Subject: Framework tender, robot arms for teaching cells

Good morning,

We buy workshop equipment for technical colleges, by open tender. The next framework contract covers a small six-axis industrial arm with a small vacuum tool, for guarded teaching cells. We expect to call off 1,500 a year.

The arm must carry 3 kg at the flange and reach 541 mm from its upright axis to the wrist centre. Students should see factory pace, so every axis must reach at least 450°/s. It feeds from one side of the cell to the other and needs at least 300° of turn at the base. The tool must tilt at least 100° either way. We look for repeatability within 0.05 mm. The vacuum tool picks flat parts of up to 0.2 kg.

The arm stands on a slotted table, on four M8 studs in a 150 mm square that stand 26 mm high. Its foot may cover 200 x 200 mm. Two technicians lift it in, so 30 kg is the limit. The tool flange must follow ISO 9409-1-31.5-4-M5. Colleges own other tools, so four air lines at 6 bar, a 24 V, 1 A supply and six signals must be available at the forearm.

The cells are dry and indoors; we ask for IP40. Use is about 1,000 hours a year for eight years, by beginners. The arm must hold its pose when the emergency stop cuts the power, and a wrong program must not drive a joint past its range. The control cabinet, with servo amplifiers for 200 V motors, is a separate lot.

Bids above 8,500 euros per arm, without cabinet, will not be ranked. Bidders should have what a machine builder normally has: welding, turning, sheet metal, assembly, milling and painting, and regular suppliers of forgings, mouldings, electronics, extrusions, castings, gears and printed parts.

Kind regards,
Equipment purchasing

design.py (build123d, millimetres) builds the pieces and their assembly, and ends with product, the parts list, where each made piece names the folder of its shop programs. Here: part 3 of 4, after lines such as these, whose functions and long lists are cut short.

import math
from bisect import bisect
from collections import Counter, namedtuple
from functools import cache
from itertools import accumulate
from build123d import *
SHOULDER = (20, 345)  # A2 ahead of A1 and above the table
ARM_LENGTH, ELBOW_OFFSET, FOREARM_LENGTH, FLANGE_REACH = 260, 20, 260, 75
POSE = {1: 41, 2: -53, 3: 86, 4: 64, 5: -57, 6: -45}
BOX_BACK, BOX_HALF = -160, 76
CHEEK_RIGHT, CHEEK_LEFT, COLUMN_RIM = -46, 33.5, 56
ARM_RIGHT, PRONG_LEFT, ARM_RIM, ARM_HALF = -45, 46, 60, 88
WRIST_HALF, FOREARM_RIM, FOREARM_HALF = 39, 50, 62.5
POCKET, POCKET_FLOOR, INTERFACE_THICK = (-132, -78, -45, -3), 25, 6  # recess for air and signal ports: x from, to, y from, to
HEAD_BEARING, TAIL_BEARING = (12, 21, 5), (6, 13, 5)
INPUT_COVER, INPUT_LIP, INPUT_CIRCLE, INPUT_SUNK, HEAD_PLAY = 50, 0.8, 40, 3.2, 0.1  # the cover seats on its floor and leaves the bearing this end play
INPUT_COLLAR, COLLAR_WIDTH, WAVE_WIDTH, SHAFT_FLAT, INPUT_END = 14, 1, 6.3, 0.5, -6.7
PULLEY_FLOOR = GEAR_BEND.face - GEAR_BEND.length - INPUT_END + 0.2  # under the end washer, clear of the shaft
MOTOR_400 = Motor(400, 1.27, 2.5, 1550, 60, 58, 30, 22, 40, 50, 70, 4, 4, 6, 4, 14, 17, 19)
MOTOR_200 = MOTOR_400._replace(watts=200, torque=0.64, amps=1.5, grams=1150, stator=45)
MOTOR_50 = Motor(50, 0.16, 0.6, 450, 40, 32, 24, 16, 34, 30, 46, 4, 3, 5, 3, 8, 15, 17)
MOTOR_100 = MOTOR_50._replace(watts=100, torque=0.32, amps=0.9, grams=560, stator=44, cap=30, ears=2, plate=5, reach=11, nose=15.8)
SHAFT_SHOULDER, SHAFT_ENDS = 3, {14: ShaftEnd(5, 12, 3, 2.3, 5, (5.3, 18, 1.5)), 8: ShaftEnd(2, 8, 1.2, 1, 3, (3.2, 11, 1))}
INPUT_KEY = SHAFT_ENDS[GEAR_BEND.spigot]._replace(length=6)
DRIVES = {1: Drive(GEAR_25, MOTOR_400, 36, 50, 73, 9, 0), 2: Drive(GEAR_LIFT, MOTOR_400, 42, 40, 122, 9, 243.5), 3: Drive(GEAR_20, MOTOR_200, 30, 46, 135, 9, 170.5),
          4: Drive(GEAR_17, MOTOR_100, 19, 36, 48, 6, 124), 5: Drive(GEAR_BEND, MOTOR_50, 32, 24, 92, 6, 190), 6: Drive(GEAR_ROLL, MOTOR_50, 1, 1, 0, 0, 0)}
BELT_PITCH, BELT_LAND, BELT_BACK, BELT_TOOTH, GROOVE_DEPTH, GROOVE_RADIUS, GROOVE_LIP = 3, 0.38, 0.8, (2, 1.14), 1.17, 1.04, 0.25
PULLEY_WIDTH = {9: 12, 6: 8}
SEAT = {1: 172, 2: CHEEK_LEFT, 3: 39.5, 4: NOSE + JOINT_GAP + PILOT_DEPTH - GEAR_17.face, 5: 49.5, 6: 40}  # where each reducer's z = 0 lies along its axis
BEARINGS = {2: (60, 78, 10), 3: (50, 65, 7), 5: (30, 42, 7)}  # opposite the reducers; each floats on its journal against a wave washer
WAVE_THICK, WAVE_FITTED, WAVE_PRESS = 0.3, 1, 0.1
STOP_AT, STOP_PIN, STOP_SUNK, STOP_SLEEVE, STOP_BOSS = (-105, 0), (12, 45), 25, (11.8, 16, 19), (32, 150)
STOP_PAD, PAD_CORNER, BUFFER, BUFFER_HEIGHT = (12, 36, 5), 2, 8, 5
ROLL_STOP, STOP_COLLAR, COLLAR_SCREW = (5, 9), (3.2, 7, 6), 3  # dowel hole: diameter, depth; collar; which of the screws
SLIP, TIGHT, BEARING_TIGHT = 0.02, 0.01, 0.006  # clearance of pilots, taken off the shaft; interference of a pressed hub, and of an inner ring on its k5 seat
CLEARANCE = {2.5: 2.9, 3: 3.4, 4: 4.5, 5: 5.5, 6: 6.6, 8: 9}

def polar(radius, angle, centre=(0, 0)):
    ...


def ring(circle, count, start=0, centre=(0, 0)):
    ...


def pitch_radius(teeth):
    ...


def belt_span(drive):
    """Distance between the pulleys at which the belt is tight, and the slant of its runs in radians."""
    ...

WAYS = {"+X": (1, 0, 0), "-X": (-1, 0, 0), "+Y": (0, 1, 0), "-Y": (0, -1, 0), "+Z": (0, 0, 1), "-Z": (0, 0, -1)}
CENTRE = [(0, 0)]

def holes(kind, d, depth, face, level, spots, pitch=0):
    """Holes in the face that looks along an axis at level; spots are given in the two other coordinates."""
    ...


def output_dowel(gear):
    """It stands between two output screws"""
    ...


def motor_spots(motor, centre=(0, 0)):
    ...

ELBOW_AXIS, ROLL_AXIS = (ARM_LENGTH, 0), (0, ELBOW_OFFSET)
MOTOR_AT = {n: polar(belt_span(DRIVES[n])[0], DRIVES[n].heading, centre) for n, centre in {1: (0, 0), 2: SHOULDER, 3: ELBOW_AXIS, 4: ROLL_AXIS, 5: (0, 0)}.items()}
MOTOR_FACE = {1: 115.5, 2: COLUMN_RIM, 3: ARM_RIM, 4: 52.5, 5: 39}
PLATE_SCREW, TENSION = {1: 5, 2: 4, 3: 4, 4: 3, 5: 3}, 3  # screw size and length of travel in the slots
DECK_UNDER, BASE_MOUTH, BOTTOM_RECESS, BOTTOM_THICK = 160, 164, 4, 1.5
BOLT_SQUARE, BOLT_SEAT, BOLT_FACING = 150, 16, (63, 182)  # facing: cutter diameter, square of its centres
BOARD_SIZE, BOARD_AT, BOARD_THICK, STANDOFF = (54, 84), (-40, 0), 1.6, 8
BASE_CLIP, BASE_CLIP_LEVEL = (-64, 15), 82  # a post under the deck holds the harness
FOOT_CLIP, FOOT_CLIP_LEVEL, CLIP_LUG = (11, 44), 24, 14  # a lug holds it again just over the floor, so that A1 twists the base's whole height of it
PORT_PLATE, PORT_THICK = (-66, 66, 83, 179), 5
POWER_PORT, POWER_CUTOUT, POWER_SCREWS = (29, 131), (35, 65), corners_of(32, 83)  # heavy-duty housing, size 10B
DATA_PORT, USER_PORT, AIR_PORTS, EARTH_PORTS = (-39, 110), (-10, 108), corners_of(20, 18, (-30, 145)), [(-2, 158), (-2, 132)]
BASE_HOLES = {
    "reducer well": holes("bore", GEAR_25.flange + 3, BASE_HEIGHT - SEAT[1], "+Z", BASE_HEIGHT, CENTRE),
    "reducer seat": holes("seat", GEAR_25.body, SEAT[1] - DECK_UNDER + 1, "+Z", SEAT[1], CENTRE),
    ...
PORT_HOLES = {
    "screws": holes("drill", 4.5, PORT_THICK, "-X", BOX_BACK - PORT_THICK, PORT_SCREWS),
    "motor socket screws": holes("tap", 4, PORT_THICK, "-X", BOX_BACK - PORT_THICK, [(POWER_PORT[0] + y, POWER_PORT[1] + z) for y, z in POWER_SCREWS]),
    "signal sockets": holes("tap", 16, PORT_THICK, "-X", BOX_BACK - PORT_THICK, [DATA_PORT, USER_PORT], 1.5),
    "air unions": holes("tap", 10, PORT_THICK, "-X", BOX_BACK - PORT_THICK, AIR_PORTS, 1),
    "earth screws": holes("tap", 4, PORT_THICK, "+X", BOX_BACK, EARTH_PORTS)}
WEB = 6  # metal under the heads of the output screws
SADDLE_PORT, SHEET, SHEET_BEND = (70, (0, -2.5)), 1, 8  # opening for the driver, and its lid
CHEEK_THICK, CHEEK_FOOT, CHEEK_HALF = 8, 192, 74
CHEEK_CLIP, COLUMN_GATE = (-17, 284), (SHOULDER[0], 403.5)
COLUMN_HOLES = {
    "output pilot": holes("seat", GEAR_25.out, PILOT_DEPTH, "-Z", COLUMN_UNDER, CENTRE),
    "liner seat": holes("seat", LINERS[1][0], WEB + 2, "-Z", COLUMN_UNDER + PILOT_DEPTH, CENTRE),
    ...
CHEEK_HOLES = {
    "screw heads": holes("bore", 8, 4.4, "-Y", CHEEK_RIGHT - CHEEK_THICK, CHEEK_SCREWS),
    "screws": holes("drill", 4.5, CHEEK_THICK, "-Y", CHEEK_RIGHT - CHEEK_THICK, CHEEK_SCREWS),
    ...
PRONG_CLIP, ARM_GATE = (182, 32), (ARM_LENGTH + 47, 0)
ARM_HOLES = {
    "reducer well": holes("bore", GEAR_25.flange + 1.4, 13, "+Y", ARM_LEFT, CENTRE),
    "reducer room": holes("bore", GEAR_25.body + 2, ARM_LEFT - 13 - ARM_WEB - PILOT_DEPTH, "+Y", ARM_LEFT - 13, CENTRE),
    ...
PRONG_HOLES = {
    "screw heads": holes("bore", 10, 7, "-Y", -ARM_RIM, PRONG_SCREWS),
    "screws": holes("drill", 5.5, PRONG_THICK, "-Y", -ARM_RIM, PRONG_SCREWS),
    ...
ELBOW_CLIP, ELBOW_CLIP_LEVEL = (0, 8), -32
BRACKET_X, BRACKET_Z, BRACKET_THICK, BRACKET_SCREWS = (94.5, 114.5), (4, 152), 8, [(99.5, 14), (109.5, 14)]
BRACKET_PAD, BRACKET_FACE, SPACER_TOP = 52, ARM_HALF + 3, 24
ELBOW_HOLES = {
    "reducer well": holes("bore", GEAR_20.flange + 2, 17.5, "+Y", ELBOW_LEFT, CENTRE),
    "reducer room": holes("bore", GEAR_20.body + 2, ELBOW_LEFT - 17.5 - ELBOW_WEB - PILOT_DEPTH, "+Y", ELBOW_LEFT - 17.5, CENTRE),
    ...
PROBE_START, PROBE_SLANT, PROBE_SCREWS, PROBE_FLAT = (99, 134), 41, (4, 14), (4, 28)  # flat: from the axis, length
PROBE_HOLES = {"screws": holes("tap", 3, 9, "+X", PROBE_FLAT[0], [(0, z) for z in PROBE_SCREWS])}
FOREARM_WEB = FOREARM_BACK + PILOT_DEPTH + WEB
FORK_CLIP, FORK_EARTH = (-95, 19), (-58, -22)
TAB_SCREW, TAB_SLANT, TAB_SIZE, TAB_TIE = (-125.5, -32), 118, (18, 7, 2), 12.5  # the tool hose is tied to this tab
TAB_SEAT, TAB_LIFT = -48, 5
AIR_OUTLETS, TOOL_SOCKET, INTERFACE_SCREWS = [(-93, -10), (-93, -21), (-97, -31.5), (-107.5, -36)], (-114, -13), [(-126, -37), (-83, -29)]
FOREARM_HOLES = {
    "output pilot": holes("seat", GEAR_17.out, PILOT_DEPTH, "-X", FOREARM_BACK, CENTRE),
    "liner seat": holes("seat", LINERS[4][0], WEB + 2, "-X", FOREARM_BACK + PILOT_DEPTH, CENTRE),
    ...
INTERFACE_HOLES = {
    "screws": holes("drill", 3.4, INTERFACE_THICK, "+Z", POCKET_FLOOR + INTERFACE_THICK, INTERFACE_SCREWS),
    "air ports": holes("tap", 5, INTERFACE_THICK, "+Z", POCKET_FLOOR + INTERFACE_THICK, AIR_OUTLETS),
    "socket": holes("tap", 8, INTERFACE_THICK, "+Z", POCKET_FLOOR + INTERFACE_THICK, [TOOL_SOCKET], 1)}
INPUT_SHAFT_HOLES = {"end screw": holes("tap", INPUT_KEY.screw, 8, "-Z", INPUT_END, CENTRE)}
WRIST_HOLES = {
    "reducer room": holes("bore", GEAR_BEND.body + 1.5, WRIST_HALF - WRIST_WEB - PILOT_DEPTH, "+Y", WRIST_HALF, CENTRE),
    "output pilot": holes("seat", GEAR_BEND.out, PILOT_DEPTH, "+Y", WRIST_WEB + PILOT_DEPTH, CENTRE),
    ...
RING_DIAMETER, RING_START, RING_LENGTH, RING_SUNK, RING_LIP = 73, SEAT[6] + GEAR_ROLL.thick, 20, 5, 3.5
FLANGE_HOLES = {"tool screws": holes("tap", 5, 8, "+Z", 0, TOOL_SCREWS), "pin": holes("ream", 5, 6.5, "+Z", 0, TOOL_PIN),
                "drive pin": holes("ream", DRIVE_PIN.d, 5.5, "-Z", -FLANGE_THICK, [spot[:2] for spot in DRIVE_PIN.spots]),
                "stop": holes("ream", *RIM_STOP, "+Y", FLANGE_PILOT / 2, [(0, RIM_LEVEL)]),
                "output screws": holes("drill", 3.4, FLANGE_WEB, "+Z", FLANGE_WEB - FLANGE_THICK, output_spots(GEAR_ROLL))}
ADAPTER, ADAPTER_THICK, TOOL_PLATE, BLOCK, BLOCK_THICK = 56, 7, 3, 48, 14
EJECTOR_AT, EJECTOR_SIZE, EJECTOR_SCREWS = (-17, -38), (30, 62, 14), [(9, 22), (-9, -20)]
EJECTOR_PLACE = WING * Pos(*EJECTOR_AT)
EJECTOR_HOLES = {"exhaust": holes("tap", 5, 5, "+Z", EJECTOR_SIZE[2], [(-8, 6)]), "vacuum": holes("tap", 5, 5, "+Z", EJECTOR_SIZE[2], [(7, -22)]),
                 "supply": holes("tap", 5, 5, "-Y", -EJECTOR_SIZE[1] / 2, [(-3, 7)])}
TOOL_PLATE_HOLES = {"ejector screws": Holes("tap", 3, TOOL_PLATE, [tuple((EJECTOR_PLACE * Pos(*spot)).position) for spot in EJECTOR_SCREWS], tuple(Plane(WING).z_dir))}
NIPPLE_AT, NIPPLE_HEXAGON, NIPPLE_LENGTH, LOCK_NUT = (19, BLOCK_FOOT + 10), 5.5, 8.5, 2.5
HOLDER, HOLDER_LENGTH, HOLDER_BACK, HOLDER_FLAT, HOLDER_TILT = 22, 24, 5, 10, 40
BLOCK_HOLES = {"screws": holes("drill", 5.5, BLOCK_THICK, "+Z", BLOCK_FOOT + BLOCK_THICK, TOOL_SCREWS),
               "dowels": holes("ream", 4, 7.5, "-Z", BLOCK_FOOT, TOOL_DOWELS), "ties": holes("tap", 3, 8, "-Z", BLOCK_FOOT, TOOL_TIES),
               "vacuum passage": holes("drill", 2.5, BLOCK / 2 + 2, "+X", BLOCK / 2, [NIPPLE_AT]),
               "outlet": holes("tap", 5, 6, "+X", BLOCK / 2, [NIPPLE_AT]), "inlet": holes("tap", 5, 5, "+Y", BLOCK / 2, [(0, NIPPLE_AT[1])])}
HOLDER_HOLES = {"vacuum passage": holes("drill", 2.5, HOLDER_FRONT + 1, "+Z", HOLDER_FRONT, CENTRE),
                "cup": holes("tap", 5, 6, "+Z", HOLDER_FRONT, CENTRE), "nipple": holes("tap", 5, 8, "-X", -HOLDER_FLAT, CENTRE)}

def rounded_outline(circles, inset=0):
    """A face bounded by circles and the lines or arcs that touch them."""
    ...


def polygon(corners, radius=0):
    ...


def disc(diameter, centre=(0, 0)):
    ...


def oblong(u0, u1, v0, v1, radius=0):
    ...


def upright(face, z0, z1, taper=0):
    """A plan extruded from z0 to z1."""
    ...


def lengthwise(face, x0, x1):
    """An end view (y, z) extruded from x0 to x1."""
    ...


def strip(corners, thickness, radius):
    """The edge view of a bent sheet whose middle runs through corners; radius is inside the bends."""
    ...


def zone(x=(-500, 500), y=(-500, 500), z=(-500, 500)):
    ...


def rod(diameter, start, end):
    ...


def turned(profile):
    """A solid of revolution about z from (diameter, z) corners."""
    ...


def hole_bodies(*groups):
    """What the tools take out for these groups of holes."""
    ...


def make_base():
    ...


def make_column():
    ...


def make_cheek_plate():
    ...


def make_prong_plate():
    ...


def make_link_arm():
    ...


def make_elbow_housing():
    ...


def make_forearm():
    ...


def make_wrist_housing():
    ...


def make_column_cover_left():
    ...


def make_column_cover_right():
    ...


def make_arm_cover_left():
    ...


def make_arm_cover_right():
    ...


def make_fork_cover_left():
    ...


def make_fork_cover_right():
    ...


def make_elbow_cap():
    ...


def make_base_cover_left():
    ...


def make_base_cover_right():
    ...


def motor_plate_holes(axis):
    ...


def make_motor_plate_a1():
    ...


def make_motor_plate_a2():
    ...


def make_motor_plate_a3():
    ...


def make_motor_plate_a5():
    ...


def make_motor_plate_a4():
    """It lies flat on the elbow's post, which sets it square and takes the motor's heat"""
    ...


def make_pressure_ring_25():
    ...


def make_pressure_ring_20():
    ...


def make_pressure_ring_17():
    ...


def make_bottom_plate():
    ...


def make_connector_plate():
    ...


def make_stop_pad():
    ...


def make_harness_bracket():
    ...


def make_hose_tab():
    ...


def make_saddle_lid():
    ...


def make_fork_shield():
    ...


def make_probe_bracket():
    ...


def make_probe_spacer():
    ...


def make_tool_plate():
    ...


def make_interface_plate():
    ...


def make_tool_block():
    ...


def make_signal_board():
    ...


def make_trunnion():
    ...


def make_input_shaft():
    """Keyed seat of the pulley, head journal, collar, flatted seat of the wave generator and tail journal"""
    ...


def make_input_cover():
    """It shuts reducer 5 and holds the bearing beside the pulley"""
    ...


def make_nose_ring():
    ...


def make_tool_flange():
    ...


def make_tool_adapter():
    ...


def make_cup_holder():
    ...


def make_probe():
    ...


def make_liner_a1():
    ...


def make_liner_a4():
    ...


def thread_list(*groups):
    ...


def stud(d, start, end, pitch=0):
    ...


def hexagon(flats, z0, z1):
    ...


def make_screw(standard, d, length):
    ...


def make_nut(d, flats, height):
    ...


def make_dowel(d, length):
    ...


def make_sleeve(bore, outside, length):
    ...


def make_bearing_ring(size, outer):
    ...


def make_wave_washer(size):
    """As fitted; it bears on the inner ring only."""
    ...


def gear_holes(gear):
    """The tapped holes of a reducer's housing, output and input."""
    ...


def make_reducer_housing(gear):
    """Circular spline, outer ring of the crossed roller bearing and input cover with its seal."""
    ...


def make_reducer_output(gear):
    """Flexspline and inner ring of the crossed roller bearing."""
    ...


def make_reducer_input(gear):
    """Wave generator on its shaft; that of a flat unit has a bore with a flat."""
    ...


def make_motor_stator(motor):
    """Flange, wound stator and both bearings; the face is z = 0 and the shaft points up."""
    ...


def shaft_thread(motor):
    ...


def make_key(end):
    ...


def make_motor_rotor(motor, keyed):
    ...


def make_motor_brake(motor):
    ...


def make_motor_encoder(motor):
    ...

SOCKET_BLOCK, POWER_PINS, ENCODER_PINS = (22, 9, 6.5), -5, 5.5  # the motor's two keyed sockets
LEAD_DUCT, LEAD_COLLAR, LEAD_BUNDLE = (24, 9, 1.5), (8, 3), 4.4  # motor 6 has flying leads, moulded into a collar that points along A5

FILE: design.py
def make_motor_sockets():
    with BuildPart() as block:
        Box(*SOCKET_BLOCK, align=(Align.CENTER, Align.CENTER, Align.MIN))
        for x, size in ((POWER_PINS, (8.9, 6.9, 12.2)), (ENCODER_PINS, (7.9, 4.6, 6.2))):
            with Locations((x, 0, SOCKET_BLOCK[2])):
                Box(*size, mode=Mode.SUBTRACT)
    return block.part


def make_lead_outlet():
    diameter, height = LEAD_COLLAR
    with BuildPart() as block:
        Box(*LEAD_DUCT, align=(Align.CENTER, Align.CENTER, Align.MIN))
        add(upright(disc(diameter) - disc(LEAD_BUNDLE), 0, height))
    return block.part


def toothed(teeth):
    """A pulley's outline, with a groove along x."""
    tip = pitch_radius(teeth) - BELT_LAND
    with BuildSketch() as face:
        Circle(tip)
        with PolarLocations(tip - GROOVE_DEPTH + GROOVE_RADIUS, teeth):
            Circle(GROOVE_RADIUS, mode=Mode.SUBTRACT)
        fillet(face.vertices(), GROOVE_LIP)
    return face.sketch


def pulley_screws(drive):
    gear, width = drive.gear, PULLEY_WIDTH[drive.width]
    return holes("drill", CLEARANCE[gear.hub_screw], width, "+Z", width, ring(gear.hub_circle, gear.hub_count))


def pulley_flanges(teeth, other, *levels):
    """The smaller pulley of a stage has the flanges that guide its belt."""
    return [upright(disc(2 * (pitch_radius(teeth) - BELT_LAND) + 3), *pair) for pair in levels if teeth < other]


def make_reducer_pulley(drive):
    width = PULLEY_WIDTH[drive.width]
    flange = (width - drive.width) / 2 - 0.3
    with BuildPart() as pulley:
        add([upright(toothed(drive.large), 0, width), *pulley_flanges(drive.large, drive.small, (0, flange), (width - flange, width))])
        if drive.gear.hub_count:
            add(hole_bodies(pulley_screws(drive)), mode=Mode.SUBTRACT)
        else:  # keyed; the end screw draws its hub against the inner ring of the head bearing
            add(upright(disc(INPUT_COLLAR), 0, drive.gear.face - drive.gear.length - INPUT_LIP))
            add(upright(disc(INPUT_KEY.washer[1] + 2), PULLEY_FLOOR, width), mode=Mode.SUBTRACT)
            add(zone((0, drive.gear.spigot / 2 + INPUT_KEY.in_hub), (-INPUT_KEY.key / 2, INPUT_KEY.key / 2)), mode=Mode.SUBTRACT)
        Hole(drive.gear.spigot / 2)
    return pulley.part


def make_motor_pulley(drive):
    motor, end = drive.motor, SHAFT_ENDS[drive.motor.shaft]
    low, high = (motor.reach + side * (drive.width / 2 + 0.6) for side in (-1, 1))
    with BuildPart() as pulley:
        add(upright(toothed(drive.small), low, high))
        add([upright(disc(motor.shaft + 7), motor.plate + 0.5, low), *pulley_flanges(drive.small, drive.large, (low - 1.2, low), (high, high + 1.2))])
        add(upright(disc(motor.shaft + SLIP), 0, 2 * motor.reach), mode=Mode.SUBTRACT)
        add(upright(disc(end.washer[1] + 2), motor.nose, 2 * motor.reach), mode=Mode.SUBTRACT)
        add(zone((0, motor.shaft / 2 + end.in_hub), (-end.key / 2, end.key / 2)), mode=Mode.SUBTRACT)
    return pulley.part


def belt_point(drive, run, lift):
    """The point run along the loop from the top of the reducer pulley, lift outside the pitch line."""
    (span, slant), large, small = belt_span(drive), pitch_radius(drive.large), pitch_radius(drive.small)
    straight, wrap, top = span * math.cos(slant), small * (math.pi - 2 * slant), 90 - math.degrees(slant)
    run %= drive.teeth * BELT_PITCH
    if run < straight:
        return polar(run, top - 90, polar(large + lift, top))
    if run < straight + wrap:
        return polar(small + lift, top - math.degrees((run - straight) / small), (span, 0))
    if run < 2 * straight + wrap:
        return polar(run - straight - wrap, -top - 90, polar(small + lift, -top, (span, 0)))
    return polar(large + lift, -top - math.degrees((run - 2 * straight - wrap) / large))

def make_belt(drive):
    width, height = BELT_TOOTH
    teeth = [[belt_point(drive, k * BELT_PITCH + u, -BELT_LAND - depth) for u, depth in ((-width / 2, 0), (0, height), (width / 2, 0), (BELT_PITCH - width / 2, 0))] for k in range(drive.teeth)]
    inside = Wire([edge for spots in teeth for edge in (Edge.make_three_point_arc(*spots[:3]), Edge.make_line(*spots[2:]))])
    with BuildPart() as belt:
        with BuildSketch():
            add(rounded_outline([(0, 0, pitch_radius(drive.large) + BELT_BACK, 0), (belt_span(drive)[0], 0, pitch_radius(drive.small) + BELT_BACK, 0)]))
            add(Face(inside), mode=Mode.SUBTRACT)
        extrude(amount=drive.width / 2, both=True)
    return belt.part


def make_buffer():
    return turned([(0, -6), (3.2, -6), (4, -5.6), (4, 0), (BUFFER, 0), (BUFFER, BUFFER_HEIGHT - 0.6), (BUFFER - 1.2, BUFFER_HEIGHT), (0, BUFFER_HEIGHT)])


CLIP_BAND, CLIP_WIDTH = 1.2, 10


def clip_eye(size):
    """Where the bundle lies in a P-clip whose screw is at the origin; it runs along y."""
    return size / 2 + 8, 0, size / 2 + CLIP_BAND


def make_p_clip(size):
    x, _, z = clip_eye(size)
    with BuildPart() as clip:
        with BuildSketch(Plane.XZ):
            add(oblong(-5, x, 0, 2 * CLIP_BAND))
            with Locations((x, z)):
                Circle(z)
                Circle(size / 2, mode=Mode.SUBTRACT)
        extrude(amount=CLIP_WIDTH / 2, both=True)
        Hole(2.2)
    return clip.part


def make_standoff():
    with BuildPart() as post:
        add(hexagon(5.5, 0, STANDOFF))
        Hole(1.5)
    return post.part


def fitting(profile, flats, z0, z1, bores):
    """A turned fitting with a spanner hexagon; bores are (diameter, from, to)."""
    with BuildPart() as body:
        add(turned([(0, profile[0][1]), *profile, (0, profile[-1][1])]))
        add(hexagon(flats, z0, z1))
        add([rod(d, (0, 0, a), (0, 0, b)) for d, a, b in bores], mode=Mode.SUBTRACT)
    return body.part


AIR_STUD, PUSH_IN, UNION = 2.8, 15, 17
ELBOW_FITTING, BARB_FITTING, BLOCK_FITTING = (10, 15, 18, 4), (7, 7.5, 9, 3), (7, 7.5, 9, 4)  # body diameter, height of the tube, reach, tube
STUD_END = [(5, -AIR_STUD), (5, 0), (7, 0)]


def make_push_in():
    return fitting([*STUD_END, (7, 4), (9.5, 4), (9.5, 12), (7, 12), (7, 13.5), (9, 13.5), (9, PUSH_IN)], 8, 0, 4, [(2.5, -5, 5), (4.1, 4.5, 20)])


def make_air_elbow(sizes):
    body, height, reach, tube = sizes
    with BuildPart() as elbow:
        add(fitting([*STUD_END, (7, 3), (body + 0.6, 3), (body + 0.6, height + body / 2 - 0.6), (body - 2, height + body / 2 + 0.5)], 8, 0, 3, [(2.5, -5, height + 1)]))
        add(rod(body, (body / 4, 0, height), (reach, 0, height)))
        add([rod(tube + 0.1, (5, 0, height), (reach, 0, height)), rod(2, (0, 0, height), (6, 0, height))], mode=Mode.SUBTRACT)
    return elbow.part


def make_air_union():
    return fitting([(9, -UNION), (9, -8), (10, -8), (10, 0), (10, 9), (7, 9), (7, 10.5), (9, 10.5), (9, 12)], 13, 0, 4, [(2.5, -20, 20), (3.1, -20, -4), (4.1, -1, 20)])


def make_silencer():
    return fitting([*STUD_END, (7, 3), (9.5, 3), (8, 11)], 10, 0, 3, [(2.5, -5, 9)])


def make_nipple():
    return fitting([(5, -4), (5, NIPPLE_LENGTH + 6)], 7, 0, NIPPLE_HEXAGON, [(2.5, -5, 30)])


def make_suction_cup():
    with BuildPart() as cup:
        add(fitting([*STUD_END, (7, 3), (12, 3), (12, 6), (40, 12), (40, 12.5)], 8, 0, 3, [(2.5, -5, 10)]))
        add(turned([(0, 8), (12, 8), (38, 12.5), (0, 12.5)]), mode=Mode.SUBTRACT)
    return cup.part


def make_ejector():
    with BuildPart() as body:
        add(upright(oblong(*(s * v / 2 for v in EJECTOR_SIZE[:2] for s in (-1, 1)), 2), 0, EJECTOR_SIZE[2]))
        add(hole_bodies(*EJECTOR_HOLES.values(), holes("drill", 3.4, EJECTOR_SIZE[2], "+Z", EJECTOR_SIZE[2], EJECTOR_SCREWS), holes("bore", 6, 5, "+Z", EJECTOR_SIZE[2], EJECTOR_SCREWS)), mode=Mode.SUBTRACT)
        add([rod(2, (-3, -27, 7), (-8, 6, 8)), rod(1.6, (7, -22, 8), (-3.8, -22, 7.1))], mode=Mode.SUBTRACT)  # nozzle and suction passage
    return body.part


M12_BACK, M12_FRONT, M12_PLUG, M8_BACK, M8_FRONT, M8_OUTLET = 12, 13, 44, 6, 10, (17, 0, 5)
M17_BACK, M17_FRONT, M17_NUT, M17_PLUG = 12, 17, 10, 42  # the data port is of another size than the user port, so that their cables can't be crossed


def make_m17_socket():
    return fitting([(13, -M17_BACK), (13, -8), (16, -8), (16, 0), (17, 0), (17, M17_FRONT)], 20, 0, 4, [(13, 6, M17_FRONT)])


def make_m17_plug():
    return fitting([(20, -M17_NUT), (21, 1 - M17_NUT), (21, 8), (19, 9), (19, 32), (12, M17_PLUG)], 19, 25, 32, [(17, -M17_NUT, 0), (7, M17_PLUG - 2, M17_PLUG)])


def make_m12_socket():
    return fitting([(13, -M12_BACK), (13, -8), (16, -8), (16, 0), (15, 0), (15, M12_FRONT)], 19, 0, 4, [(12, 4, M12_FRONT)])


def make_m12_plug():
    return fitting([(12, -8), (12, 0), (14, 0), (14, 12), (15, 12), (15, 28), (9, 36), (8, M12_PLUG)], 15, 0, 10, [(6, M12_PLUG - 2, M12_PLUG)])


def make_m8_socket():
    return fitting([(8, -M8_BACK), (8, 0), (10.5, 0), (10.5, M8_FRONT)], 11, 0, 3, [(8, M8_FRONT - 6, M8_FRONT)])


def make_m8_plug():
    with BuildPart() as plug:
        add(turned([(0, -5), (8, -5), (8, 0), (9.5, 0), (9.5, 8), (7, 9.5), (0, 9.5)]))
        add(rod(6, (2, 0, M8_OUTLET[2]), M8_OUTLET))
    return plug.part


POWER_BACK, POWER_FRONT, HOOD, POWER_EARTH = 12, 22, 52, (0, -27)
POWER_CONTACTS = [(4.4 * (k - 2.5), 6 * (row - 3)) for row in range(7) for k in range(6)]
LEVER_PINS, LEVER_PIN, LEVER_SIDE, LEVER_SHEET = (9, 26), 4, 22, 1.2  # heights of the pivot on the housing and the catch on the hood


def lever_pins(level):
    return rod(LEVER_PIN, (-LEVER_SIDE - 2, 0, level), (LEVER_SIDE + 2, 0, level))


def make_power_socket():
    """Bulkhead housing with its insert; the harness's crimped contacts click into it from behind."""
    with BuildPart() as body:
        add(upright(oblong(-21.5, 21.5, -46.5, 46.5, 4), 0, 4))
        add(upright(oblong(-21.5, 21.5, -36.5, 36.5, 6), 4, 14))
        add(upright(oblong(-18.5, 18.5, -33.5, 33.5, 4), 14, POWER_FRONT))
        add(upright(oblong(-17, 17, -32, 32, 3), -POWER_BACK, 0))
        add(lever_pins(LEVER_PINS[0]))
        add(hole_bodies(holes("drill", CLEARANCE[4], 4, "+Z", 4, POWER_SCREWS)), mode=Mode.SUBTRACT)
    return body.part


def make_power_hood():
    with BuildPart() as hood:
        add(upright(oblong(-21.5, 21.5, -36.5, 36.5, 6), 14, HOOD))
        fillet(hood.faces().sort_by(Axis.Z)[-1].edges(), 5)
        add(fitting([(22, HOOD), (22, HOOD + 12), (18, HOOD + 16)], 24, HOOD, HOOD + 8, [(14, HOOD + 14, HOOD + 16)]))
        add(lever_pins(LEVER_PINS[1]))
        add(upright(oblong(-18.7, 18.7, -33.7, 33.7, 4), 8, POWER_FRONT), mode=Mode.SUBTRACT)
    return hood.part


def make_power_lever():
    """A stirrup that draws the hood's pins toward the housing's; it is drawn shut"""
    side, low, high = LEVER_SIDE + LEVER_SHEET / 2, LEVER_PINS[0] - 4.5, LEVER_PINS[1] + 5
    with BuildPart() as lever:
        add(upright(strip([(-side, -6), (-side, 39), (side, 39), (side, -6)], LEVER_SHEET, 4), low, high))
        add(lengthwise(polygon([(6, low), (45, low), (45, high - 10), (26, high - 10)]), -30, 30), mode=Mode.SUBTRACT)
        with BuildSketch(Plane.YZ):
            with Locations([(-5, level) for level in LEVER_PINS]):
                SlotCenterToCenter(10, LEVER_PIN)
        extrude(amount=30, both=True, mode=Mode.SUBTRACT)
    return lever.part


# ================================================================ list of pieces
WHITE, GREY = "#ece8dc", "#7d7f82"
CAST, BAR, PLASTIC = "aluminium A356", "aluminium 6061-T6", "PC-ABS"  # castings are A356-T6, tempered before they are machined to a yield of 185 MPa or more
PIECES, SHAPES = {}, {}


def made(name, shape, material, finish, drilled=None):
    PIECES[name] = {"folder": name.lower().replace(" ", "_"), "material": material, "finish": finish, **({"threads": thread_list(*drilled.values())} if drilled else {})}
    SHAPES[name] = cache(shape)


def bought(name, title, shape, *sizes, **entry):
    PIECES[name] = {"bought": title, **entry}
    SHAPES[name] = cache(lambda: shape(*sizes))


made("Base", make_base, CAST, f"{GREY} paint", BASE_HOLES)
made("Column", make_column, CAST, f"{WHITE} paint", COLUMN_HOLES)
made("Cheek plate", make_cheek_plate, CAST, f"{WHITE} paint", CHEEK_HOLES)
made("Link arm", make_link_arm, CAST, f"{WHITE} paint", ARM_HOLES)
made("Prong plate", make_prong_plate, CAST, f"{WHITE} paint", PRONG_HOLES)
made("Elbow housing", make_elbow_housing, CAST, f"{WHITE} paint", ELBOW_HOLES)
made("Forearm", make_forearm, CAST, f"{WHITE} paint", FOREARM_HOLES)
made("Wrist housing", make_wrist_housing, CAST, f"{WHITE} paint", WRIST_HOLES)
made("Base cover left", make_base_cover_left, PLASTIC, f"{GREY} plastic")
made("Base cover right", make_base_cover_right, PLASTIC, f"{GREY} plastic")
made("Column cover left", make_column_cover_left, PLASTIC, f"{WHITE} plastic")
made("Column cover right", make_column_cover_right, PLASTIC, f"{WHITE} plastic")
made("Arm cover left", make_arm_cover_left, PLASTIC, f"{WHITE} plastic")
made("Arm cover right", make_arm_cover_right, PLASTIC, f"{WHITE} plastic")
made("Elbow cap", make_elbow_cap, PLASTIC, f"{WHITE} plastic")
made("Fork cover left", make_fork_cover_left, PLASTIC, f"{WHITE} plastic")
made("Fork cover right", make_fork_cover_right, PLASTIC, f"{WHITE} plastic")
for n, shape in enumerate((make_motor_plate_a1, make_motor_plate_a2, make_motor_plate_a3, make_motor_plate_a4, make_motor_plate_a5), 1):
    made(f"Motor plate A{n}", shape, *((BAR, "aluminium") if n == 4 else ("mild steel S235", "zinc steel")), motor_plate_holes(n))
made("Bottom plate", make_bottom_plate, "steel DC01", "zinc steel")
made("Harness bracket", make_harness_bracket, "steel DC01", "zinc steel")
made("Stop pad", make_stop_pad, "rubber NBR", f"{WHITE} plastic")  # 90 Shore A
made("Hose tab", make_hose_tab, "steel DC01", "zinc steel")
made("Connector plate", make_connector_plate, BAR, "aluminium", PORT_HOLES)
made("Interface plate", make_interface_plate, BAR, "aluminium", INTERFACE_HOLES)
made("Saddle lid", make_saddle_lid, "aluminium 5052-H32", f"{WHITE} paint")
made("Fork shield", make_fork_shield, "aluminium 5052-H32", f"{WHITE} paint")
made("Probe bracket", make_probe_bracket, BAR, f"{WHITE} paint")
made("Probe spacer", make_probe_spacer, BAR, f"{WHITE} paint")
made("Probe", make_probe, BAR, "#8a7c6c paint", PROBE_HOLES)
made("Liner A1", make_liner_a1, "acetal (POM)", "white plastic")
made("Liner A4", make_liner_a4, "acetal (POM)", "white plastic")
made("Trunnion", make_trunnion, BAR, "aluminium")
made("Input shaft", make_input_shaft, "steel C45", "blackened steel", INPUT_SHAFT_HOLES)
made("Input cover", make_input_cover, BAR, "aluminium")
for size, shape in ((25, make_pressure_ring_25), (20, make_pressure_ring_20), (17, make_pressure_ring_17)):
    made(f"Pressure ring {size}", shape, "steel C45", "blackened steel")
made("Nose ring", make_nose_ring, BAR, "black anodised")
made("Tool flange", make_tool_flange, "steel C45", "blackened steel", FLANGE_HOLES)
made("Tool adapter", make_tool_adapter, BAR, "black anodised")
made("Tool plate", make_tool_plate, "aluminium 5052-H32", "aluminium", TOOL_PLATE_HOLES)
made("Tool block", make_tool_block, BAR, "aluminium", BLOCK_HOLES)
made("Cup holder", make_cup_holder, BAR, "aluminium", HOLDER_HOLES)
made("Signal board", make_signal_board, "FR4", "green")

for label, gear in ((f"A{n}", drive.gear) for n, drive in DRIVES.items()):
    title = f"strain wave reducer, {gear.name}, {gear.ratio} to 1, {gear.rated} N m, sealed, with crossed roller output bearing"
    shapes = (make_reducer_housing, make_reducer_output, make_reducer_input)
    for part, shape, share, drilled in zip(("housing", "output", "wave generator"), shapes, (0.69, 0.2, 0.11) if gear.depth else (0.765, 0.2, 0.035), gear_holes(gear)):
        bought(f"Reducer {label} {part}", title, shape, gear, material="alloy steel", finish="grey steel" if part == "housing" else "bright steel", grams=round(share * gear.grams), threads=thread_list(*drilled))
for label, motor, outlet in (("A1", MOTOR_400, "sockets on the side"), ("400 W", MOTOR_400, "sockets at the rear"), ("200 W", MOTOR_200, "sockets at the rear"),
                             ("100 W", MOTOR_100, "sockets on the side, facing back"), ("50 W", MOTOR_50, "sockets at the rear"), ("A6", MOTOR_50, "flying leads")):
    keyed = label != "A6"
    title = (f"AC servo motor {motor.watts} W, 200 V, {motor.amps} A, {motor.torque} N m, 7000 rpm, {outlet}, {'keyed' if keyed else 'flatted'} shaft {motor.shaft}, "
             "with spring-applied 24 V brake and batteryless multi-turn absolute encoder")
    bought(f"Motor {label} stator", title, make_motor_stator, motor, material="steel", finish="black paint", grams=round(0.6 * motor.grams))
    bought(f"Motor {label} rotor", title, make_motor_rotor, motor, keyed, material="steel", finish="bright steel", grams=round(0.14 * motor.grams), threads=thread_list(shaft_thread(motor)) * keyed)
    bought(f"Motor {label} brake", title, make_motor_brake, motor, material="steel", finish="grey steel", grams=round(0.22 * motor.grams))
    bought(f"Motor {label} encoder", title, make_motor_encoder, motor, material="PBT", finish="red plastic", grams=round(0.035 * motor.grams))
    bought(f"Motor {label} {'sockets' if keyed else 'outlet'}", title, make_motor_sockets if keyed else make_lead_outlet, material="PBT", finish="black plastic", grams=2)
for drive in list(DRIVES.values())[:5]:
    on_motor, on_reducer = ("flanged", "plain") if drive.small < drive.large else ("plain", "flanged")
    bought(f"Motor pulley {drive.small}", f"{on_motor} timing pulley 3GT, {drive.small} teeth, {drive.width} mm belt, finished bore {drive.motor.shaft} with keyway", make_motor_pulley, drive, material="aluminium 6061", finish="aluminium")
    fixing = f"{drive.gear.hub_count} side holes" if drive.gear.hub_count else "keyway"
    bought(f"Pulley {drive.large}", f"{on_reducer} timing pulley 3GT, {drive.large} teeth, {drive.width} mm belt, finished bore {drive.gear.spigot} H7 with {fixing}", make_reducer_pulley, drive,
           material="aluminium 6061", finish="aluminium")
    bought(f"Belt {drive.teeth * BELT_PITCH}", f"high-torque timing belt {drive.teeth * BELT_PITCH}-3GT-{drive.width}, endless, glass cords", make_belt, drive, material="rubber", finish="black rubber", flexible=True)
for end in (*SHAFT_ENDS.values(), INPUT_KEY):
    bought(f"Key {end.key}x{end.length}", f"parallel key DIN6885 A {end.key} x {end.key} x {end.length}, steel C45", make_key, end, material="steel C45", finish="bright steel")
for end in SHAFT_ENDS.values():
    bought(f"End washer M{end.screw}", "shaft end washer {} x {} x {}".format(*end.washer), make_sleeve, *end.washer, material="steel", finish="zinc steel")
for n, size in BEARINGS.items():
    for outer, part in enumerate(("inner", "outer")):
        bought(f"Bearing A{n} {part} ring", "sealed thin section ball bearing {} x {} x {}".format(*size), make_bearing_ring, size, outer, material="bearing steel", finish="ground steel")
    bought(f"Wave washer {size[0]}", f"wave spring washer for a {size[0]} mm shaft, {WAVE_THICK} thick, free height 2.5", make_wave_washer, size, material="spring steel", finish="blackened steel", flexible=True)
for label, number, size in (("Head", 6801, HEAD_BEARING), ("Tail", 686, TAIL_BEARING)):
    for outer, part in enumerate(("inner", "outer")):
        bought(f"{label} bearing {part} ring", "sealed ball bearing {}, {} x {} x {}".format(number, *size), make_bearing_ring, size, outer, material="bearing steel", finish="ground steel")
for size in (5, 11, 12, 13):
    bought(f"P-clip {size}", f"nylon P-clip {size} mm for an M4 screw", make_p_clip, size, material="PA6", finish="black plastic")
for d, length in ((3, 8), (4, 10), (4, 16), (5, 10), (5, 16), (5, 22), STOP_PIN):
    bought(f"Dowel {d}x{length}", f"ISO2338 {d}x{length}", make_dowel, d, length)
WASHER = {3: (3.2, 7, 0.5), 4: (4.3, 9, 0.8), 5: (5.3, 10, 1), 8: (8.4, 16, 1.6)}
for d, size in WASHER.items():
    bought(f"Washer M{d}", f"ISO7089 M{d}", make_sleeve, *size)
BRASS, AIR_THREAD = dict(material="brass", finish="nickel"), stud(5, 0, -AIR_STUD)
bought("Stop buffer", "polyurethane stop buffer 8 x 5 on an M4 steel stud", make_buffer, material="steel", finish="black plastic", grams=1.2, threads=stud(4, 0, -6))
bought("Stop sleeve", "polyurethane bush 12 x 16 x 19, 90 Shore A", make_sleeve, *STOP_SLEEVE, material="polyurethane rubber 90 Shore A", finish="black rubber")
bought("Stop collar", "steel spacer sleeve {} x {} x {}".format(*STOP_COLLAR), make_sleeve, *STOP_COLLAR, material="steel", finish="zinc steel")
bought("Standoff", f"hexagon standoff M3 x {STANDOFF}, tapped through", make_standoff, **BRASS, threads=thread_list(holes("tap", 3, STANDOFF, "+Z", STANDOFF, CENTRE)))
bought("Spacer sleeve", f"spacer sleeve 3.2 x 6 x {TAB_LIFT}", make_sleeve, 3.2, 6, TAB_LIFT, **BRASS)
bought("Push-in fitting", "straight push-in fitting M5 for 4 mm tube, 10 bar", make_push_in, **BRASS, threads=AIR_THREAD)
bought("Push-in elbow", "swivel push-in elbow M5 for 4 mm tube, 10 bar", make_air_elbow, ELBOW_FITTING, material="brass", finish="black plastic", grams=5, threads=AIR_THREAD)
bought("Hose elbow", "miniature swivel hose elbow M5 for 3 mm tube, 10 bar", make_air_elbow, BARB_FITTING, material="brass", finish="brass", threads=AIR_THREAD)
bought("Vacuum elbow", "miniature swivel hose elbow M5 for 4 mm tube, vacuum to 10 bar", make_air_elbow, BLOCK_FITTING, **BRASS, threads=AIR_THREAD)
bought("Air union", "bulkhead push-in union M10 x 1 from 4 to 3 mm tube, 10 bar", make_air_union, **BRASS, threads=stud(10, 0, -8, 1))
bought("Silencer", "sintered bronze silencer M5", make_silencer, material="brass", finish="brass", threads=AIR_THREAD)
bought("Nipple", "hexagon double nipple M5, hollow", make_nipple, **BRASS, threads=stud(5, 0, -4) + stud(5, NIPPLE_HEXAGON, NIPPLE_LENGTH + 6))
bought("Suction cup", "flat NBR suction cup 40 mm on an M5 brass stud, 44 N", make_suction_cup, material="brass", finish="#8a7c6c plastic", grams=9, threads=AIR_THREAD)
bought("Ejector", "vacuum ejector with pilot valve 24 V 1 W and vacuum switch, 0.7 mm nozzle, M5 ports, 6 bar", make_ejector, material="aluminium", finish="#eef0e6 plastic", grams=60, threads=thread_list(*EJECTOR_HOLES.values()))
bought("Data socket", "M17 panel socket, 8 pins, keyed, M16 x 1.5, 60 V 3.6 A", make_m17_socket, **BRASS, grams=25, threads=stud(16, 0, -8, 1.5) + stud(17, M17_FRONT, 5, 1))
bought("Data plug", "M17 cable plug, 8 pins, keyed, screened, straight, 60 V 3.6 A", make_m17_plug, **BRASS, grams=50, threads=thread_list(holes("tap", 17, M17_NUT, "-Z", -M17_NUT, CENTRE, 1)))
bought("Signal socket", "M12 panel socket, 8 pins, A-coded, M16 x 1.5, 30 V 2 A", make_m12_socket, **BRASS, grams=20, threads=stud(16, 0, -8, 1.5) + thread_list(holes("tap", 12, 9, "+Z", M12_FRONT, CENTRE, 1)))
bought("Signal plug", "M12 cable plug, 8 pins, A-coded, straight, 30 V 2 A", make_m12_plug, **BRASS, grams=25, threads=stud(12, 0, -8, 1))
bought("Tool socket", "M8 panel socket, 8 pins, M8 x 1, 30 V 1.5 A", make_m8_socket, material="brass", finish="brass", grams=5, threads=stud(8, 0, -M8_BACK, 1) + thread_list(holes("tap", 8, 6, "+Z", M8_FRONT, CENTRE, 1)))
bought("Tool plug", "M8 cable plug, 8 pins, angled, moulded, 30 V 1.5 A", make_m8_plug, material="PA6", finish="black plastic", threads=stud(8, 0, -5, 1))
bought("Power socket", "heavy-duty bulkhead socket, size 10B, 42 crimp contacts and earth, 250 V 10 A", make_power_socket, material="aluminium", finish="grey paint", grams=125)
bought("Power plug", "heavy-duty hood plug, size 10B, 42 crimp contacts and earth, 250 V 10 A, with M20 gland", make_power_hood, material="aluminium", finish="black paint", grams=150)
bought("Locking lever", "locking clip lever for a size 10B housing", make_power_lever, material="stainless steel", finish="bright steel")
bought("Table stud", "T-slot stud M8, standing 26 above the table", rod, 8, (0, 0, 0), (0, 0, 26), material="steel", finish="zinc steel", hosted=True, threads=stud(8, 26, 0))
bought("Nut M8", "ISO4032 M8", make_nut, 8, 13, 6.8)
bought("Lock nut M5", "ISO4035 M5", make_nut, 5, 8, LOCK_NUT)
SCREW_KINDS = {"Screw": "ISO4762", "Button screw": "ISO7380", "Countersunk screw": "ISO10642"}
BRIGHT_SCREWS = ("Screw M3x25", "Countersunk screw M3x8")  # of the nose ring and the base covers


def shape_of(piece):
    """The solid of a piece; screws are listed as they are first used."""
    kind, _, size = piece.rpartition(" M")
    if piece not in PIECES:
        bought(piece, f"{SCREW_KINDS[kind]} M{size}", make_screw, SCREW_KINDS[kind], *map(float, size.split("x")), **({"finish": "zinc steel"} if piece in BRIGHT_SCREWS else {}))
    return SHAPES[piece]()


# ================================================================ where things stand
def facing(spot, out, x_dir=None):
    return Plane(Vector(spot), x_dir=x_dir, z_dir=out).location


FLIP = Rot(180, 0, 0)
BASE = Rot(0, 0, -POSE[1])
COLUMN = Location()
ARM = Pos(SHOULDER[0], 0, SHOULDER[1]) * Rot(0, POSE[2], 0)
ELBOW = ARM * Pos(ARM_LENGTH, 0, 0) * Rot(0, POSE[3], 0)
FOREARM = ELBOW * Pos(FOREARM_LENGTH, 0, ELBOW_OFFSET) * Rot(POSE[4], 0, 0)
WRIST = FOREARM * Rot(0, POSE[5], 0)
FLANGE = WRIST * Rot(POSE[6], 0, 0) * facing((FLANGE_REACH, 0, 0), (1, 0, 0), (0, 1, 0))
LINKS = {"base": BASE, "column": COLUMN, "link arm": ARM, "elbow": ELBOW, "forearm": FOREARM, "wrist": WRIST, "flange": FLANGE}
TO_RIGHT, FORWARD = Rot(90, 0, 0), facing((0, 0, 0), (1, 0, 0), (0, 1, 0))
REDUCER = {1: BASE * Pos(0, 0, SEAT[1]), 2: Pos(SHOULDER[0], SEAT[2], SHOULDER[1]) * TO_RIGHT, 3: ARM * Pos(ARM_LENGTH, SEAT[3], 0) * TO_RIGHT,
           4: ELBOW * Pos(SEAT[4], *ROLL_AXIS) * FORWARD, 5: FOREARM * Pos(0, SEAT[5], 0) * TO_RIGHT, 6: WRIST * Pos(SEAT[6], 0, 0) * FORWARD}
SENSE = {1: 1, 2: -1, 3: -1, 4: 1, 5: -1, 6: 1}  # of each axis, about its reducer's z
OUTPUT = {n: REDUCER[n] * Rot(0, 0, SENSE[n] * POSE[n]) for n in REDUCER}
MOTOR = {1: BASE * Pos(*MOTOR_AT[1], MOTOR_FACE[1]), 4: ELBOW * Pos(MOTOR_FACE[4], *MOTOR_AT[4]) * FORWARD, 6: REDUCER[6],
         **{n: link * Pos(MOTOR_AT[n][0], MOTOR_FACE[n], MOTOR_AT[n][1]) * TO_RIGHT * FLIP for n, link in ((2, COLUMN), (3, ARM), (5, FOREARM))}}
INPUT, PULLEY, BELT, ROTOR, SOCKETS = {}, {}, {}, {6: MOTOR[6]}, {}
for n, drive in DRIVES.items():
    motor = drive.motor
    if n == 1:
        SOCKETS[n] = MOTOR[n] * facing((0, -motor.frame / 2, -motor.stator - 8), (0, -1, 0), (0, 0, 1))
    elif n == 4:
        SOCKETS[n] = MOTOR[n] * facing(((motor.frame + SOCKET_BLOCK[1]) / 2, -2, SOCKET_BLOCK[2] + 1.5 - motor.stator - motor.brake), (0, 0, -1), (0, 1, 0))
    elif n == 6:
        SOCKETS[n] = MOTOR[n] * facing((-motor.frame / 2, 0, -SEAT[6]), (-1, 0, 0), (0, 0, -1))
    else:
        SOCKETS[n] = MOTOR[n] * Pos(0, 0, -motor.stator - motor.brake - motor.encoder) * FLIP
    if drive.teeth:  # the pulleys are turned so that their grooves meet the belt's teeth
        (span, slant), end = belt_span(drive), drive.gear.face - drive.gear.length
        top = drive.heading + 90 - math.degrees(slant)
        INPUT[n] = REDUCER[n] * Rot(0, 0, top)
        PULLEY[n] = INPUT[n] * Pos(0, 0, end) * FLIP
        BELT[n] = REDUCER[n] * Pos(0, 0, end - PULLEY_WIDTH[drive.width] / 2) * Rot(0, 0, drive.heading)
        ROTOR[n] = MOTOR[n] * Rot(0, 0, SENSE[n] * (top + math.degrees(span * math.cos(slant) % BELT_PITCH / pitch_radius(drive.small))))

TRUNNION_PLACE, RING_PLACE = FOREARM * Pos(0, -FOREARM_RIM, 0) * TO_RIGHT * FLIP, WRIST * Pos(RING_START, 0, 0) * FORWARD
INPUT_COVER_PLACE = REDUCER[5] * Pos(0, 0, -HEAD_PLAY)
STUDS = [BASE * Rot(0, 0, 90 * k) * Pos(BOLT_SQUARE / 2, BOLT_SQUARE / 2) for k in range(4)]
ROLL_LINER = FOREARM * Pos(FOREARM_WEB, 0, 0) * FORWARD
EARTHS = [BASE * Pos(BOX_BACK, *spot) * FORWARD for spot in EARTH_PORTS]
BOND = FOREARM * Pos(FORK_EARTH[0], -FOREARM_RIM, FORK_EARTH[1]) * TO_RIGHT
BOARD = BASE * Pos(*BOARD_AT, BOTTOM_RECESS + STANDOFF)
PORT = lambda spot: BASE * facing((BOX_BACK - PORT_THICK, *spot), (-1, 0, 0), (0, 1, 0))
CLIPS = {"base": (13, BASE * facing((*BASE_CLIP, BASE_CLIP_LEVEL), (0, 0, -1), (0, -1, 0))),
         "foot": (13, BASE * facing((*FOOT_CLIP, FOOT_CLIP_LEVEL), (0, 0, -1), (-1, 0, 0))),
         "column": (13, facing((CHEEK_CLIP[0], CHEEK_RIGHT - CHEEK_THICK, CHEEK_CLIP[1]), (0, -1, 0), (1, 0, 0))),
         "link arm": (12, ARM * facing((PRONG_CLIP[0], -ARM_RIM, PRONG_CLIP[1]), (0, -1, 0), (1, 0, 0)) * Rot(0, 0, 72)),
         "elbow": (11, ELBOW * facing((*ELBOW_CLIP, ELBOW_CLIP_LEVEL), (0, 0, 1), (0, -1, 0))),
         "forearm": (5, FOREARM * facing((FORK_CLIP[0], -FOREARM_RIM, FORK_CLIP[1]), (0, -1, 0), (0, 0, -1)))}
HOSE_TAB = FOREARM * Pos(TAB_SCREW[0], TAB_SEAT - TAB_LIFT, TAB_SCREW[1]) * TO_RIGHT * Rot(0, 0, TAB_SLANT)
OUTLET = lambda spot, turn=0: FOREARM * Pos(*spot, POCKET_FLOOR + INTERFACE_THICK) * Rot(0, 0, turn)
INLETS = [FOREARM * Pos(*spot, POCKET_FLOOR) * Rot(0, 0, turn) * FLIP for spot, turn in zip(AIR_OUTLETS, (173, 150, 128, 108))]
TOOL_OUTLET, TOOL_PLUG = OUTLET(AIR_OUTLETS[3], 215), OUTLET(TOOL_SOCKET, 232) * Pos(0, 0, M8_FRONT)
EJECTOR = FLANGE * EJECTOR_PLACE
EJECTOR_SUPPLY, EJECTOR_VACUUM = (EJECTOR * facing(EJECTOR_HOLES[port].spots[0], EJECTOR_HOLES[port].out, (1, 0, 0)) * Rot(0, 0, 60) for port in ("supply", "vacuum"))
BLOCK_INLET = FLANGE * facing(BLOCK_HOLES["inlet"].spots[0], (0, 1, 0), (0, 0, 1))
NIPPLE = FLANGE * Pos(BLOCK_HOLES["outlet"].spots[0]) * FORWARD
CUP = FLANGE * Pos(BLOCK / 2 + NIPPLE_LENGTH + HOLDER_FLAT, *NIPPLE_AT) * Rot(-HOLDER_TILT, 0, 0)

PROBE_LINE = polar(1, PROBE_SLANT)
PROBE = ELBOW * facing((PROBE_START[0], BRACKET_FACE + BRACKET_THICK + PROBE_FLAT[0], PROBE_START[1]), (PROBE_LINE[0], 0, PROBE_LINE[1]), (0, -1, 0))


def point(place, *spot):
    return [round(v, 4) for v in (place * Pos(*spot)).position]


def heading(place, *way):
    return [round(v, 7) for v in (place * Pos(*way)).position - place.position]


def seats(link, groups, lift=0):
    """The places of the screws of these holes, their heads lift above the mouths."""
    return [link * facing(spot, g.out) * Pos(0, 0, lift) for g in (groups if isinstance(groups, list) else [groups]) for spot in g.spots]


def motor_seats(axis):
    motor = DRIVES[axis].motor
    return seats(MOTOR[axis], holes("drill", motor.screw, 0, "-Z", -motor.flange, motor_spots(motor)))


def output_seats(axis, web):
    return seats(OUTPUT[axis], gear_holes(DRIVES[axis].gear)[1], web)


def dowel_seat(axis):
    hole = output_dowel(DRIVES[axis].gear)
    return seats(OUTPUT[axis], hole, -hole.depth)


def ring_seat(axis):
    return OUTPUT[axis] * Pos(0, 0, DRIVES[axis].gear.face + WEB)


def pulley_seats(axis):
    return seats(PULLEY[axis], pulley_screws(DRIVES[axis]))


def shaft_seat(axis, washer=0):
    motor = DRIVES[axis].motor
    return ROTOR[axis] * Pos(0, 0, motor.nose + washer * SHAFT_ENDS[motor.shaft].washer[2])


def pad_seat(link, corner, slant, run):
    """A place on the face that leaves a corner of a link's side view at slant, with the metal on its right."""
    (x, z), (u, w) = polar(run, slant, corner), polar(1, slant)
    return link * facing((x, 0, z), (-w, 0, u), (u, 0, w))


def plate_seats(axis, washer=0):
    drilled = (BASE_HOLES, COLUMN_HOLES, ARM_HOLES, ELBOW_HOLES, FOREARM_HOLES)[axis - 1]
    return seats(list(LINKS.values())[axis - 1], drilled["motor plate screws"], DRIVES[axis].motor.plate + washer * WASHER[PLATE_SCREW[axis]][2])


# ================================================================ assembly, in the order of fitting
COUNT, BODIES, ORDER, BENCH = Counter(), {link: [] for link in LINKS}, [], {}
UP, DOWN, LEFT, RIGHT, AHEAD, BEHIND = (WAYS[k] for k in ("+Z", "-Z", "+Y", "-Y", "+X", "-X"))
WITH_LAST = "with the last"
UNDER_BOX, THROUGH_JOURNAL, PAST_STOP = [(0, 0, 10.5), (90, 90, 0)], [(4, 0, 2), (0, 0, 22), (130, 0, 0)], [(0, 4, 0), (4, 3, 0), (0, 130, 0)]
THROUGH_SADDLE = [(0, 0, 20), (*SADDLE_PORT[1], 0), (0, 0, 210)]
WOUND = "wound"  # an endless belt is slipped over its pulleys before the motor is drawn back
# Drives are built on the bench, and then go in from here
BENCH_WAYS = {**{f"reducer {n}": heading(REDUCER[n], *(DOWN if n == 5 else UP)) for n in range(1, 6)}, "motor 1": list(DOWN), "motor 4": heading(ELBOW, *UP),
              **{f"motor {n}": heading(MOTOR[n], *UP) for n in (2, 3, 5, 6)}, "bottom plate": list(DOWN), "interface": heading(FOREARM, *UP), "tool": heading(FLANGE, *UP),
              "column": list(UP), "cheek plate": list(RIGHT), "prong plate": list(RIGHT), "wrist": heading(FOREARM, *AHEAD), "trunnion": heading(FOREARM, *RIGHT), "connector plate": heading(BASE, *BEHIND),
              "tool flange": heading(FLANGE, *UP), "nose ring": heading(FLANGE, *UP), "forearm": heading(FOREARM, *AHEAD)}


def put(piece, body, places, way=UP, travel=130, bench=None):
    """Copies of a piece on a body. They come in from way, as seen in each place's own frame."""
    places = places if isinstance(places, list) else [places]
    if bench and bench not in BENCH:
        BENCH[bench] = []
        ORDER.extend([{"group": bench, "steps": BENCH[bench]}, {"put": ["@" + bench], "from": BENCH_WAYS[bench], "travel": 160}])
    steps, fresh = BENCH[bench] if bench else ORDER, {}
    for place in places:
        COUNT[piece] += 1
        copy = f"{piece}-{COUNT[piece]}"
        BODIES.setdefault(body, []).append(copy)
        if way == WITH_LAST:
            steps[-1]["put"].append(copy)
        elif way in (UNDER_BOX, THROUGH_JOURNAL, THROUGH_SADDLE, PAST_STOP):
            steps.append({"put": [copy], "path": [heading(place, *move) for move in way]})
        elif way == WOUND:
            steps.append({"put": [copy], "in_place": WOUND})
        else:
            fresh.setdefault(tuple(round(v, 4) for v in heading(place, *way)), {"put": [], "from": heading(place, *way), "travel": travel})["put"].append(copy)
    steps.extend(fresh.values())
    return [place * shape_of(piece) for place in places]


# ================================================================ wiring
# The controller stands in a cabinet of its own, with the servo amplifiers, brake outputs and stop circuit. Its cables bring:
#   motors   200 V three-phase, 2.5 A (A1, A2), 1.5 A (A3), 0.9 A (A4), 0.6 A (A5, A6), each with earth: power socket, arm harness, motor
#   brakes   24 V, 0.3 A each, closed when dead: power socket, arm harness, motor
#   board    24 V, 0.15 A, and RS-422: data socket, board link. The board gives each encoder 5 V, 80 mA, and RS-485 over two screened twisted pairs
#   tool     24 V, 1 A, and six signals: user socket, arm harness, tool socket; the tool lead takes supply, valve command and vacuum switch.
#            Beside the motor wires they run in four jacketed 600 V pairs, whose screens are earthed on the shells of both sockets
#   earth    power socket to connector plate and base; every other link through the AWG20 earth wire of the motor that it carries, under 0.1 ohm;
#            the forearm has a bonding wire and a screw of its own as well
#   air      four lines of 6 bar: unions, arm harness, forearm; the fourth feeds the ejector
# Every lead is crimped or soldered on the bench: sockets have pigtails, and the wrist parts at two plug pairs in the forearm.
# Motors draw three times their rated current for a fraction of a second. The cabinet fuses every line; the board has a fuse of its own, and one for each encoder.
# Where A1 and A4 twist the harness it has no braid: its wires, cables and hoses lie loose and greased, so that each twists by itself.
HOSE, INNER_HOSE = {"kind": "black PU air hose", "d": 4, "colour": "black"}, {"kind": "blue PU air hose", "d": 3}
POWER_CORES = (("U", "black"), ("V", "brown"), ("W", "grey"), ("PE", "green-yellow"), ("BRAKE+", "red"), ("BRAKE-", "blue"))
ENCODER_CORES = (("5V_A{}", "red"), ("D{}-", "yellow"), ("D{}+", "green"), ("GND", "black"), ("SCREEN", "grey"))
DATA_CORES = (("+24V", "brown"), ("GND", "blue"), ("TX+", "green"), ("TX-", "yellow"), ("RX+", "grey"), ("RX-", "pink"))
USER_COLOURS = ("white", "brown", "green", "yellow", "grey", "pink", "blue", "red", "black", "black")
# Pins of the thin screened pairs, which bear more twist than a cable of four cores. The screens of two pairs end in one drain wire.
ENCODER_PAIRS, USER_PAIRS = ((1, 4), (2, 3, 5)), ((2, 7), (1, 4, 9), (3, 5), (6, 8, 10))
MOTOR_SOCKETS = {1: "Motor A1 sockets-1", 2: "Motor 400 W sockets-1", 3: "Motor 200 W sockets-1", 4: "Motor 100 W sockets-1", 5: "Motor 50 W sockets-1"}
# Wire-to-wire plug pairs: Hirose DF11-10DS-2C in DF11-10DEP-2C, Molex PicoBlade 51021 in 51047, Molex Nano-Fit 105308 in 201444. The side that feeds has the socket contacts.
# Family, link, place, the way that the arm harness leaves, and the harness on the other side
PAIRS = {"user": ("DF11 2x5", "base", (-112, -48, 104), (1, 0, 0), "User pigtail"), "tool": ("DF11 2x5", "forearm", (-92, -11, 8), (1, 0, 0), "Tool pigtail"),
         "motor 6": ("Nano-Fit 2x3", "forearm", (-92, -33, 7), (1, 0, 0), "Wrist leads"), "encoder 6": ("PicoBlade 5", "forearm", (-92, -23, 7), (1, 0, 0), "Wrist leads")}


def wire_end(copy, by, place, spot, out, **more):
    return {"on": copy, "by": by, "at": point(place, *spot), "out": heading(place, *WAYS[out]), "row": heading(place, *WAYS["+Z" if "X" in out else "+X"]), **more}


def solder_cups(copy, place, back, circle, shell, **more):
    """Eight contacts, and two tags on the shell."""
    return wire_end(copy, "solder", place, (0, 0, -back), "-Z", pins={str(k): point(place, *spot, -back) for k, spot in enumerate(ring(circle, 7) + CENTRE + ring(shell, 2, 90), 1)}, **more)


def elbow_end(copy, place, sizes):
    return wire_end(copy, "fitting", place, (sizes[2], 0, sizes[1]), "+X")


def earth_end(copy, place, out):
    return {**wire_end(copy, "ring M4", place, (0, 0, 0), out), "row": heading(place, 0, 0, 1)}


def pair_end(name, far=False):
    by, link, spot, out, other = PAIRS[name]
    place, feeds = LINKS[link], far == (name == "user")
    return {"by": f"{by} {'socket' if feeds else 'pin'} housing", "body": link, "at": point(place, *spot), "out": heading(place, *(-v if far else v for v in out)), "row": heading(place, *LEFT), "mates": f"{'Arm' if far else other}.{name}"}


def clip_hold(name):
    size, place = CLIPS[name]
    alike = [other for other in CLIPS if CLIPS[other][0] == size]
    copy = f"P-clip {size}-{alike.index(name) + 1}"
    return {"by": copy, "after": copy, "at": point(place, *clip_eye(size)), "along": heading(place, 0, 1, 0)}


def led(link, *spots):
    return [point(link, *spot) for spot in spots]


def motor_end(n, by, x):
    return wire_end(MOTOR_SOCKETS[n], by, SOCKETS[n], (x, 0, SOCKET_BLOCK[2]), "+Z", keyed=f"sleeve marked A{n}", **({"after": "Fork shield-1"} if n == 5 else {}))


def board_end(n):
    return {"board": "Signal board-1", "ref": f"J{n}", "keyed": f"sleeve marked A{n}"}


def encoder_pairs(n, start, end, first=0):
    cores = {pin: [net.format(n), str(pin), str(first + pin), colour, 0.08 * (net != "SCREEN")] for pin, (net, colour) in enumerate(ENCODER_CORES, 1)}
    return [{"kind": "2x0.05 screened twisted pair FEP robot cable", "d": 1.7, "from": start, "to": end, "cores": [cores[pin] for pin in pins]} for pins in ENCODER_PAIRS]


def motor_wires(n, start, end, first=0):
    amps, size = [DRIVES[n].motor.amps] * 3 + [0, 0.3, 0.3], "AWG22" if n < 4 else "AWG24"
    return [[net if net == "PE" else f"A{n} {net}", f"{start}.{first + pin}", f"{end}.{pin}", f"{'AWG20' if net == 'PE' else size} PTFE flex 600 V {colour}", amps[pin - 1]]
            for pin, (net, colour) in enumerate(POWER_CORES, 1)]


def user_line(pin):
    """Net, colour and amps."""
    colour = USER_COLOURS[pin - 1]
    return "SCREEN" if colour == "black" else f"USER{pin}", colour, {"brown": 1, "blue": 1, "black": 0}.get(colour, 0.1)


def user_wires(start, end):
    lines = {pin: user_line(pin) for pin in sorted(sum(USER_PAIRS, ()))}
    return [[net, f"{start}.{pin}", f"{end}.{pin}", f"AWG28 PTFE flex 600 V {colour}", amps] for pin, (net, colour, amps) in lines.items()]


def user_pair(pins, start, end):
    return {"kind": "2x0.08 screened twisted pair FEP 600 V robot cable", "d": 2, "from": start, "to": end,
            "cores": [[net, str(pin), str(pin), colour, amps] for pin, (net, colour, amps) in zip(pins, map(user_line, pins))]}


def motor_tails(n, power, encoder, power_way=(), encoder_way=()):
    return [[f"split {n}", power, *power_way, f"motor {n}"], [f"split {n}", encoder, *encoder_way, f"encoder {n}"]]


def braided(*via):
    return {"via": list(via), "cover": "braid"}


def breakout(link, spot, along):
    return {"at": point(link, *spot), "along": heading(link, *along)}


def branch(body, spot, along):
    return {"body": body, **breakout(LINKS[body], spot, along)}


ARM_HARNESS = {
    "name": "Arm", "after": "Button screw M3x12-2",
    "ends": {"power": wire_end("Power socket-1", "ferrule", PORT(POWER_PORT), (0, 0, -POWER_BACK), "-Z", pins={str(k): point(PORT(POWER_PORT), *spot, -POWER_BACK) for k, spot in enumerate(POWER_CONTACTS, 1)}),
             "earth": earth_end("Screw M4x6-3", EARTHS[1], "-Y"), "bond": earth_end("Screw M4x6-1", BOND, "+Y"), **{name: pair_end(name) for name in PAIRS},
             **{f"air in {k}": wire_end(f"Air union-{k}", "fitting", PORT(spot), (0, 0, -UNION), "-Z") for k, spot in enumerate(AIR_PORTS, 1)},
             **{f"air out {k}": elbow_end(f"Hose elbow-{k}", place, BARB_FITTING) for k, place in enumerate(INLETS, 1)},
             **{f"motor {n}": motor_end(n, "Nano-Fit 2x3", POWER_PINS) for n in range(1, 6)}, **{f"encoder {n}": motor_end(n, "JST GH 5", ENCODER_PINS) for n in range(2, 6)},
             **{f"board {n}": board_end(n) for n in range(2, 7)}},
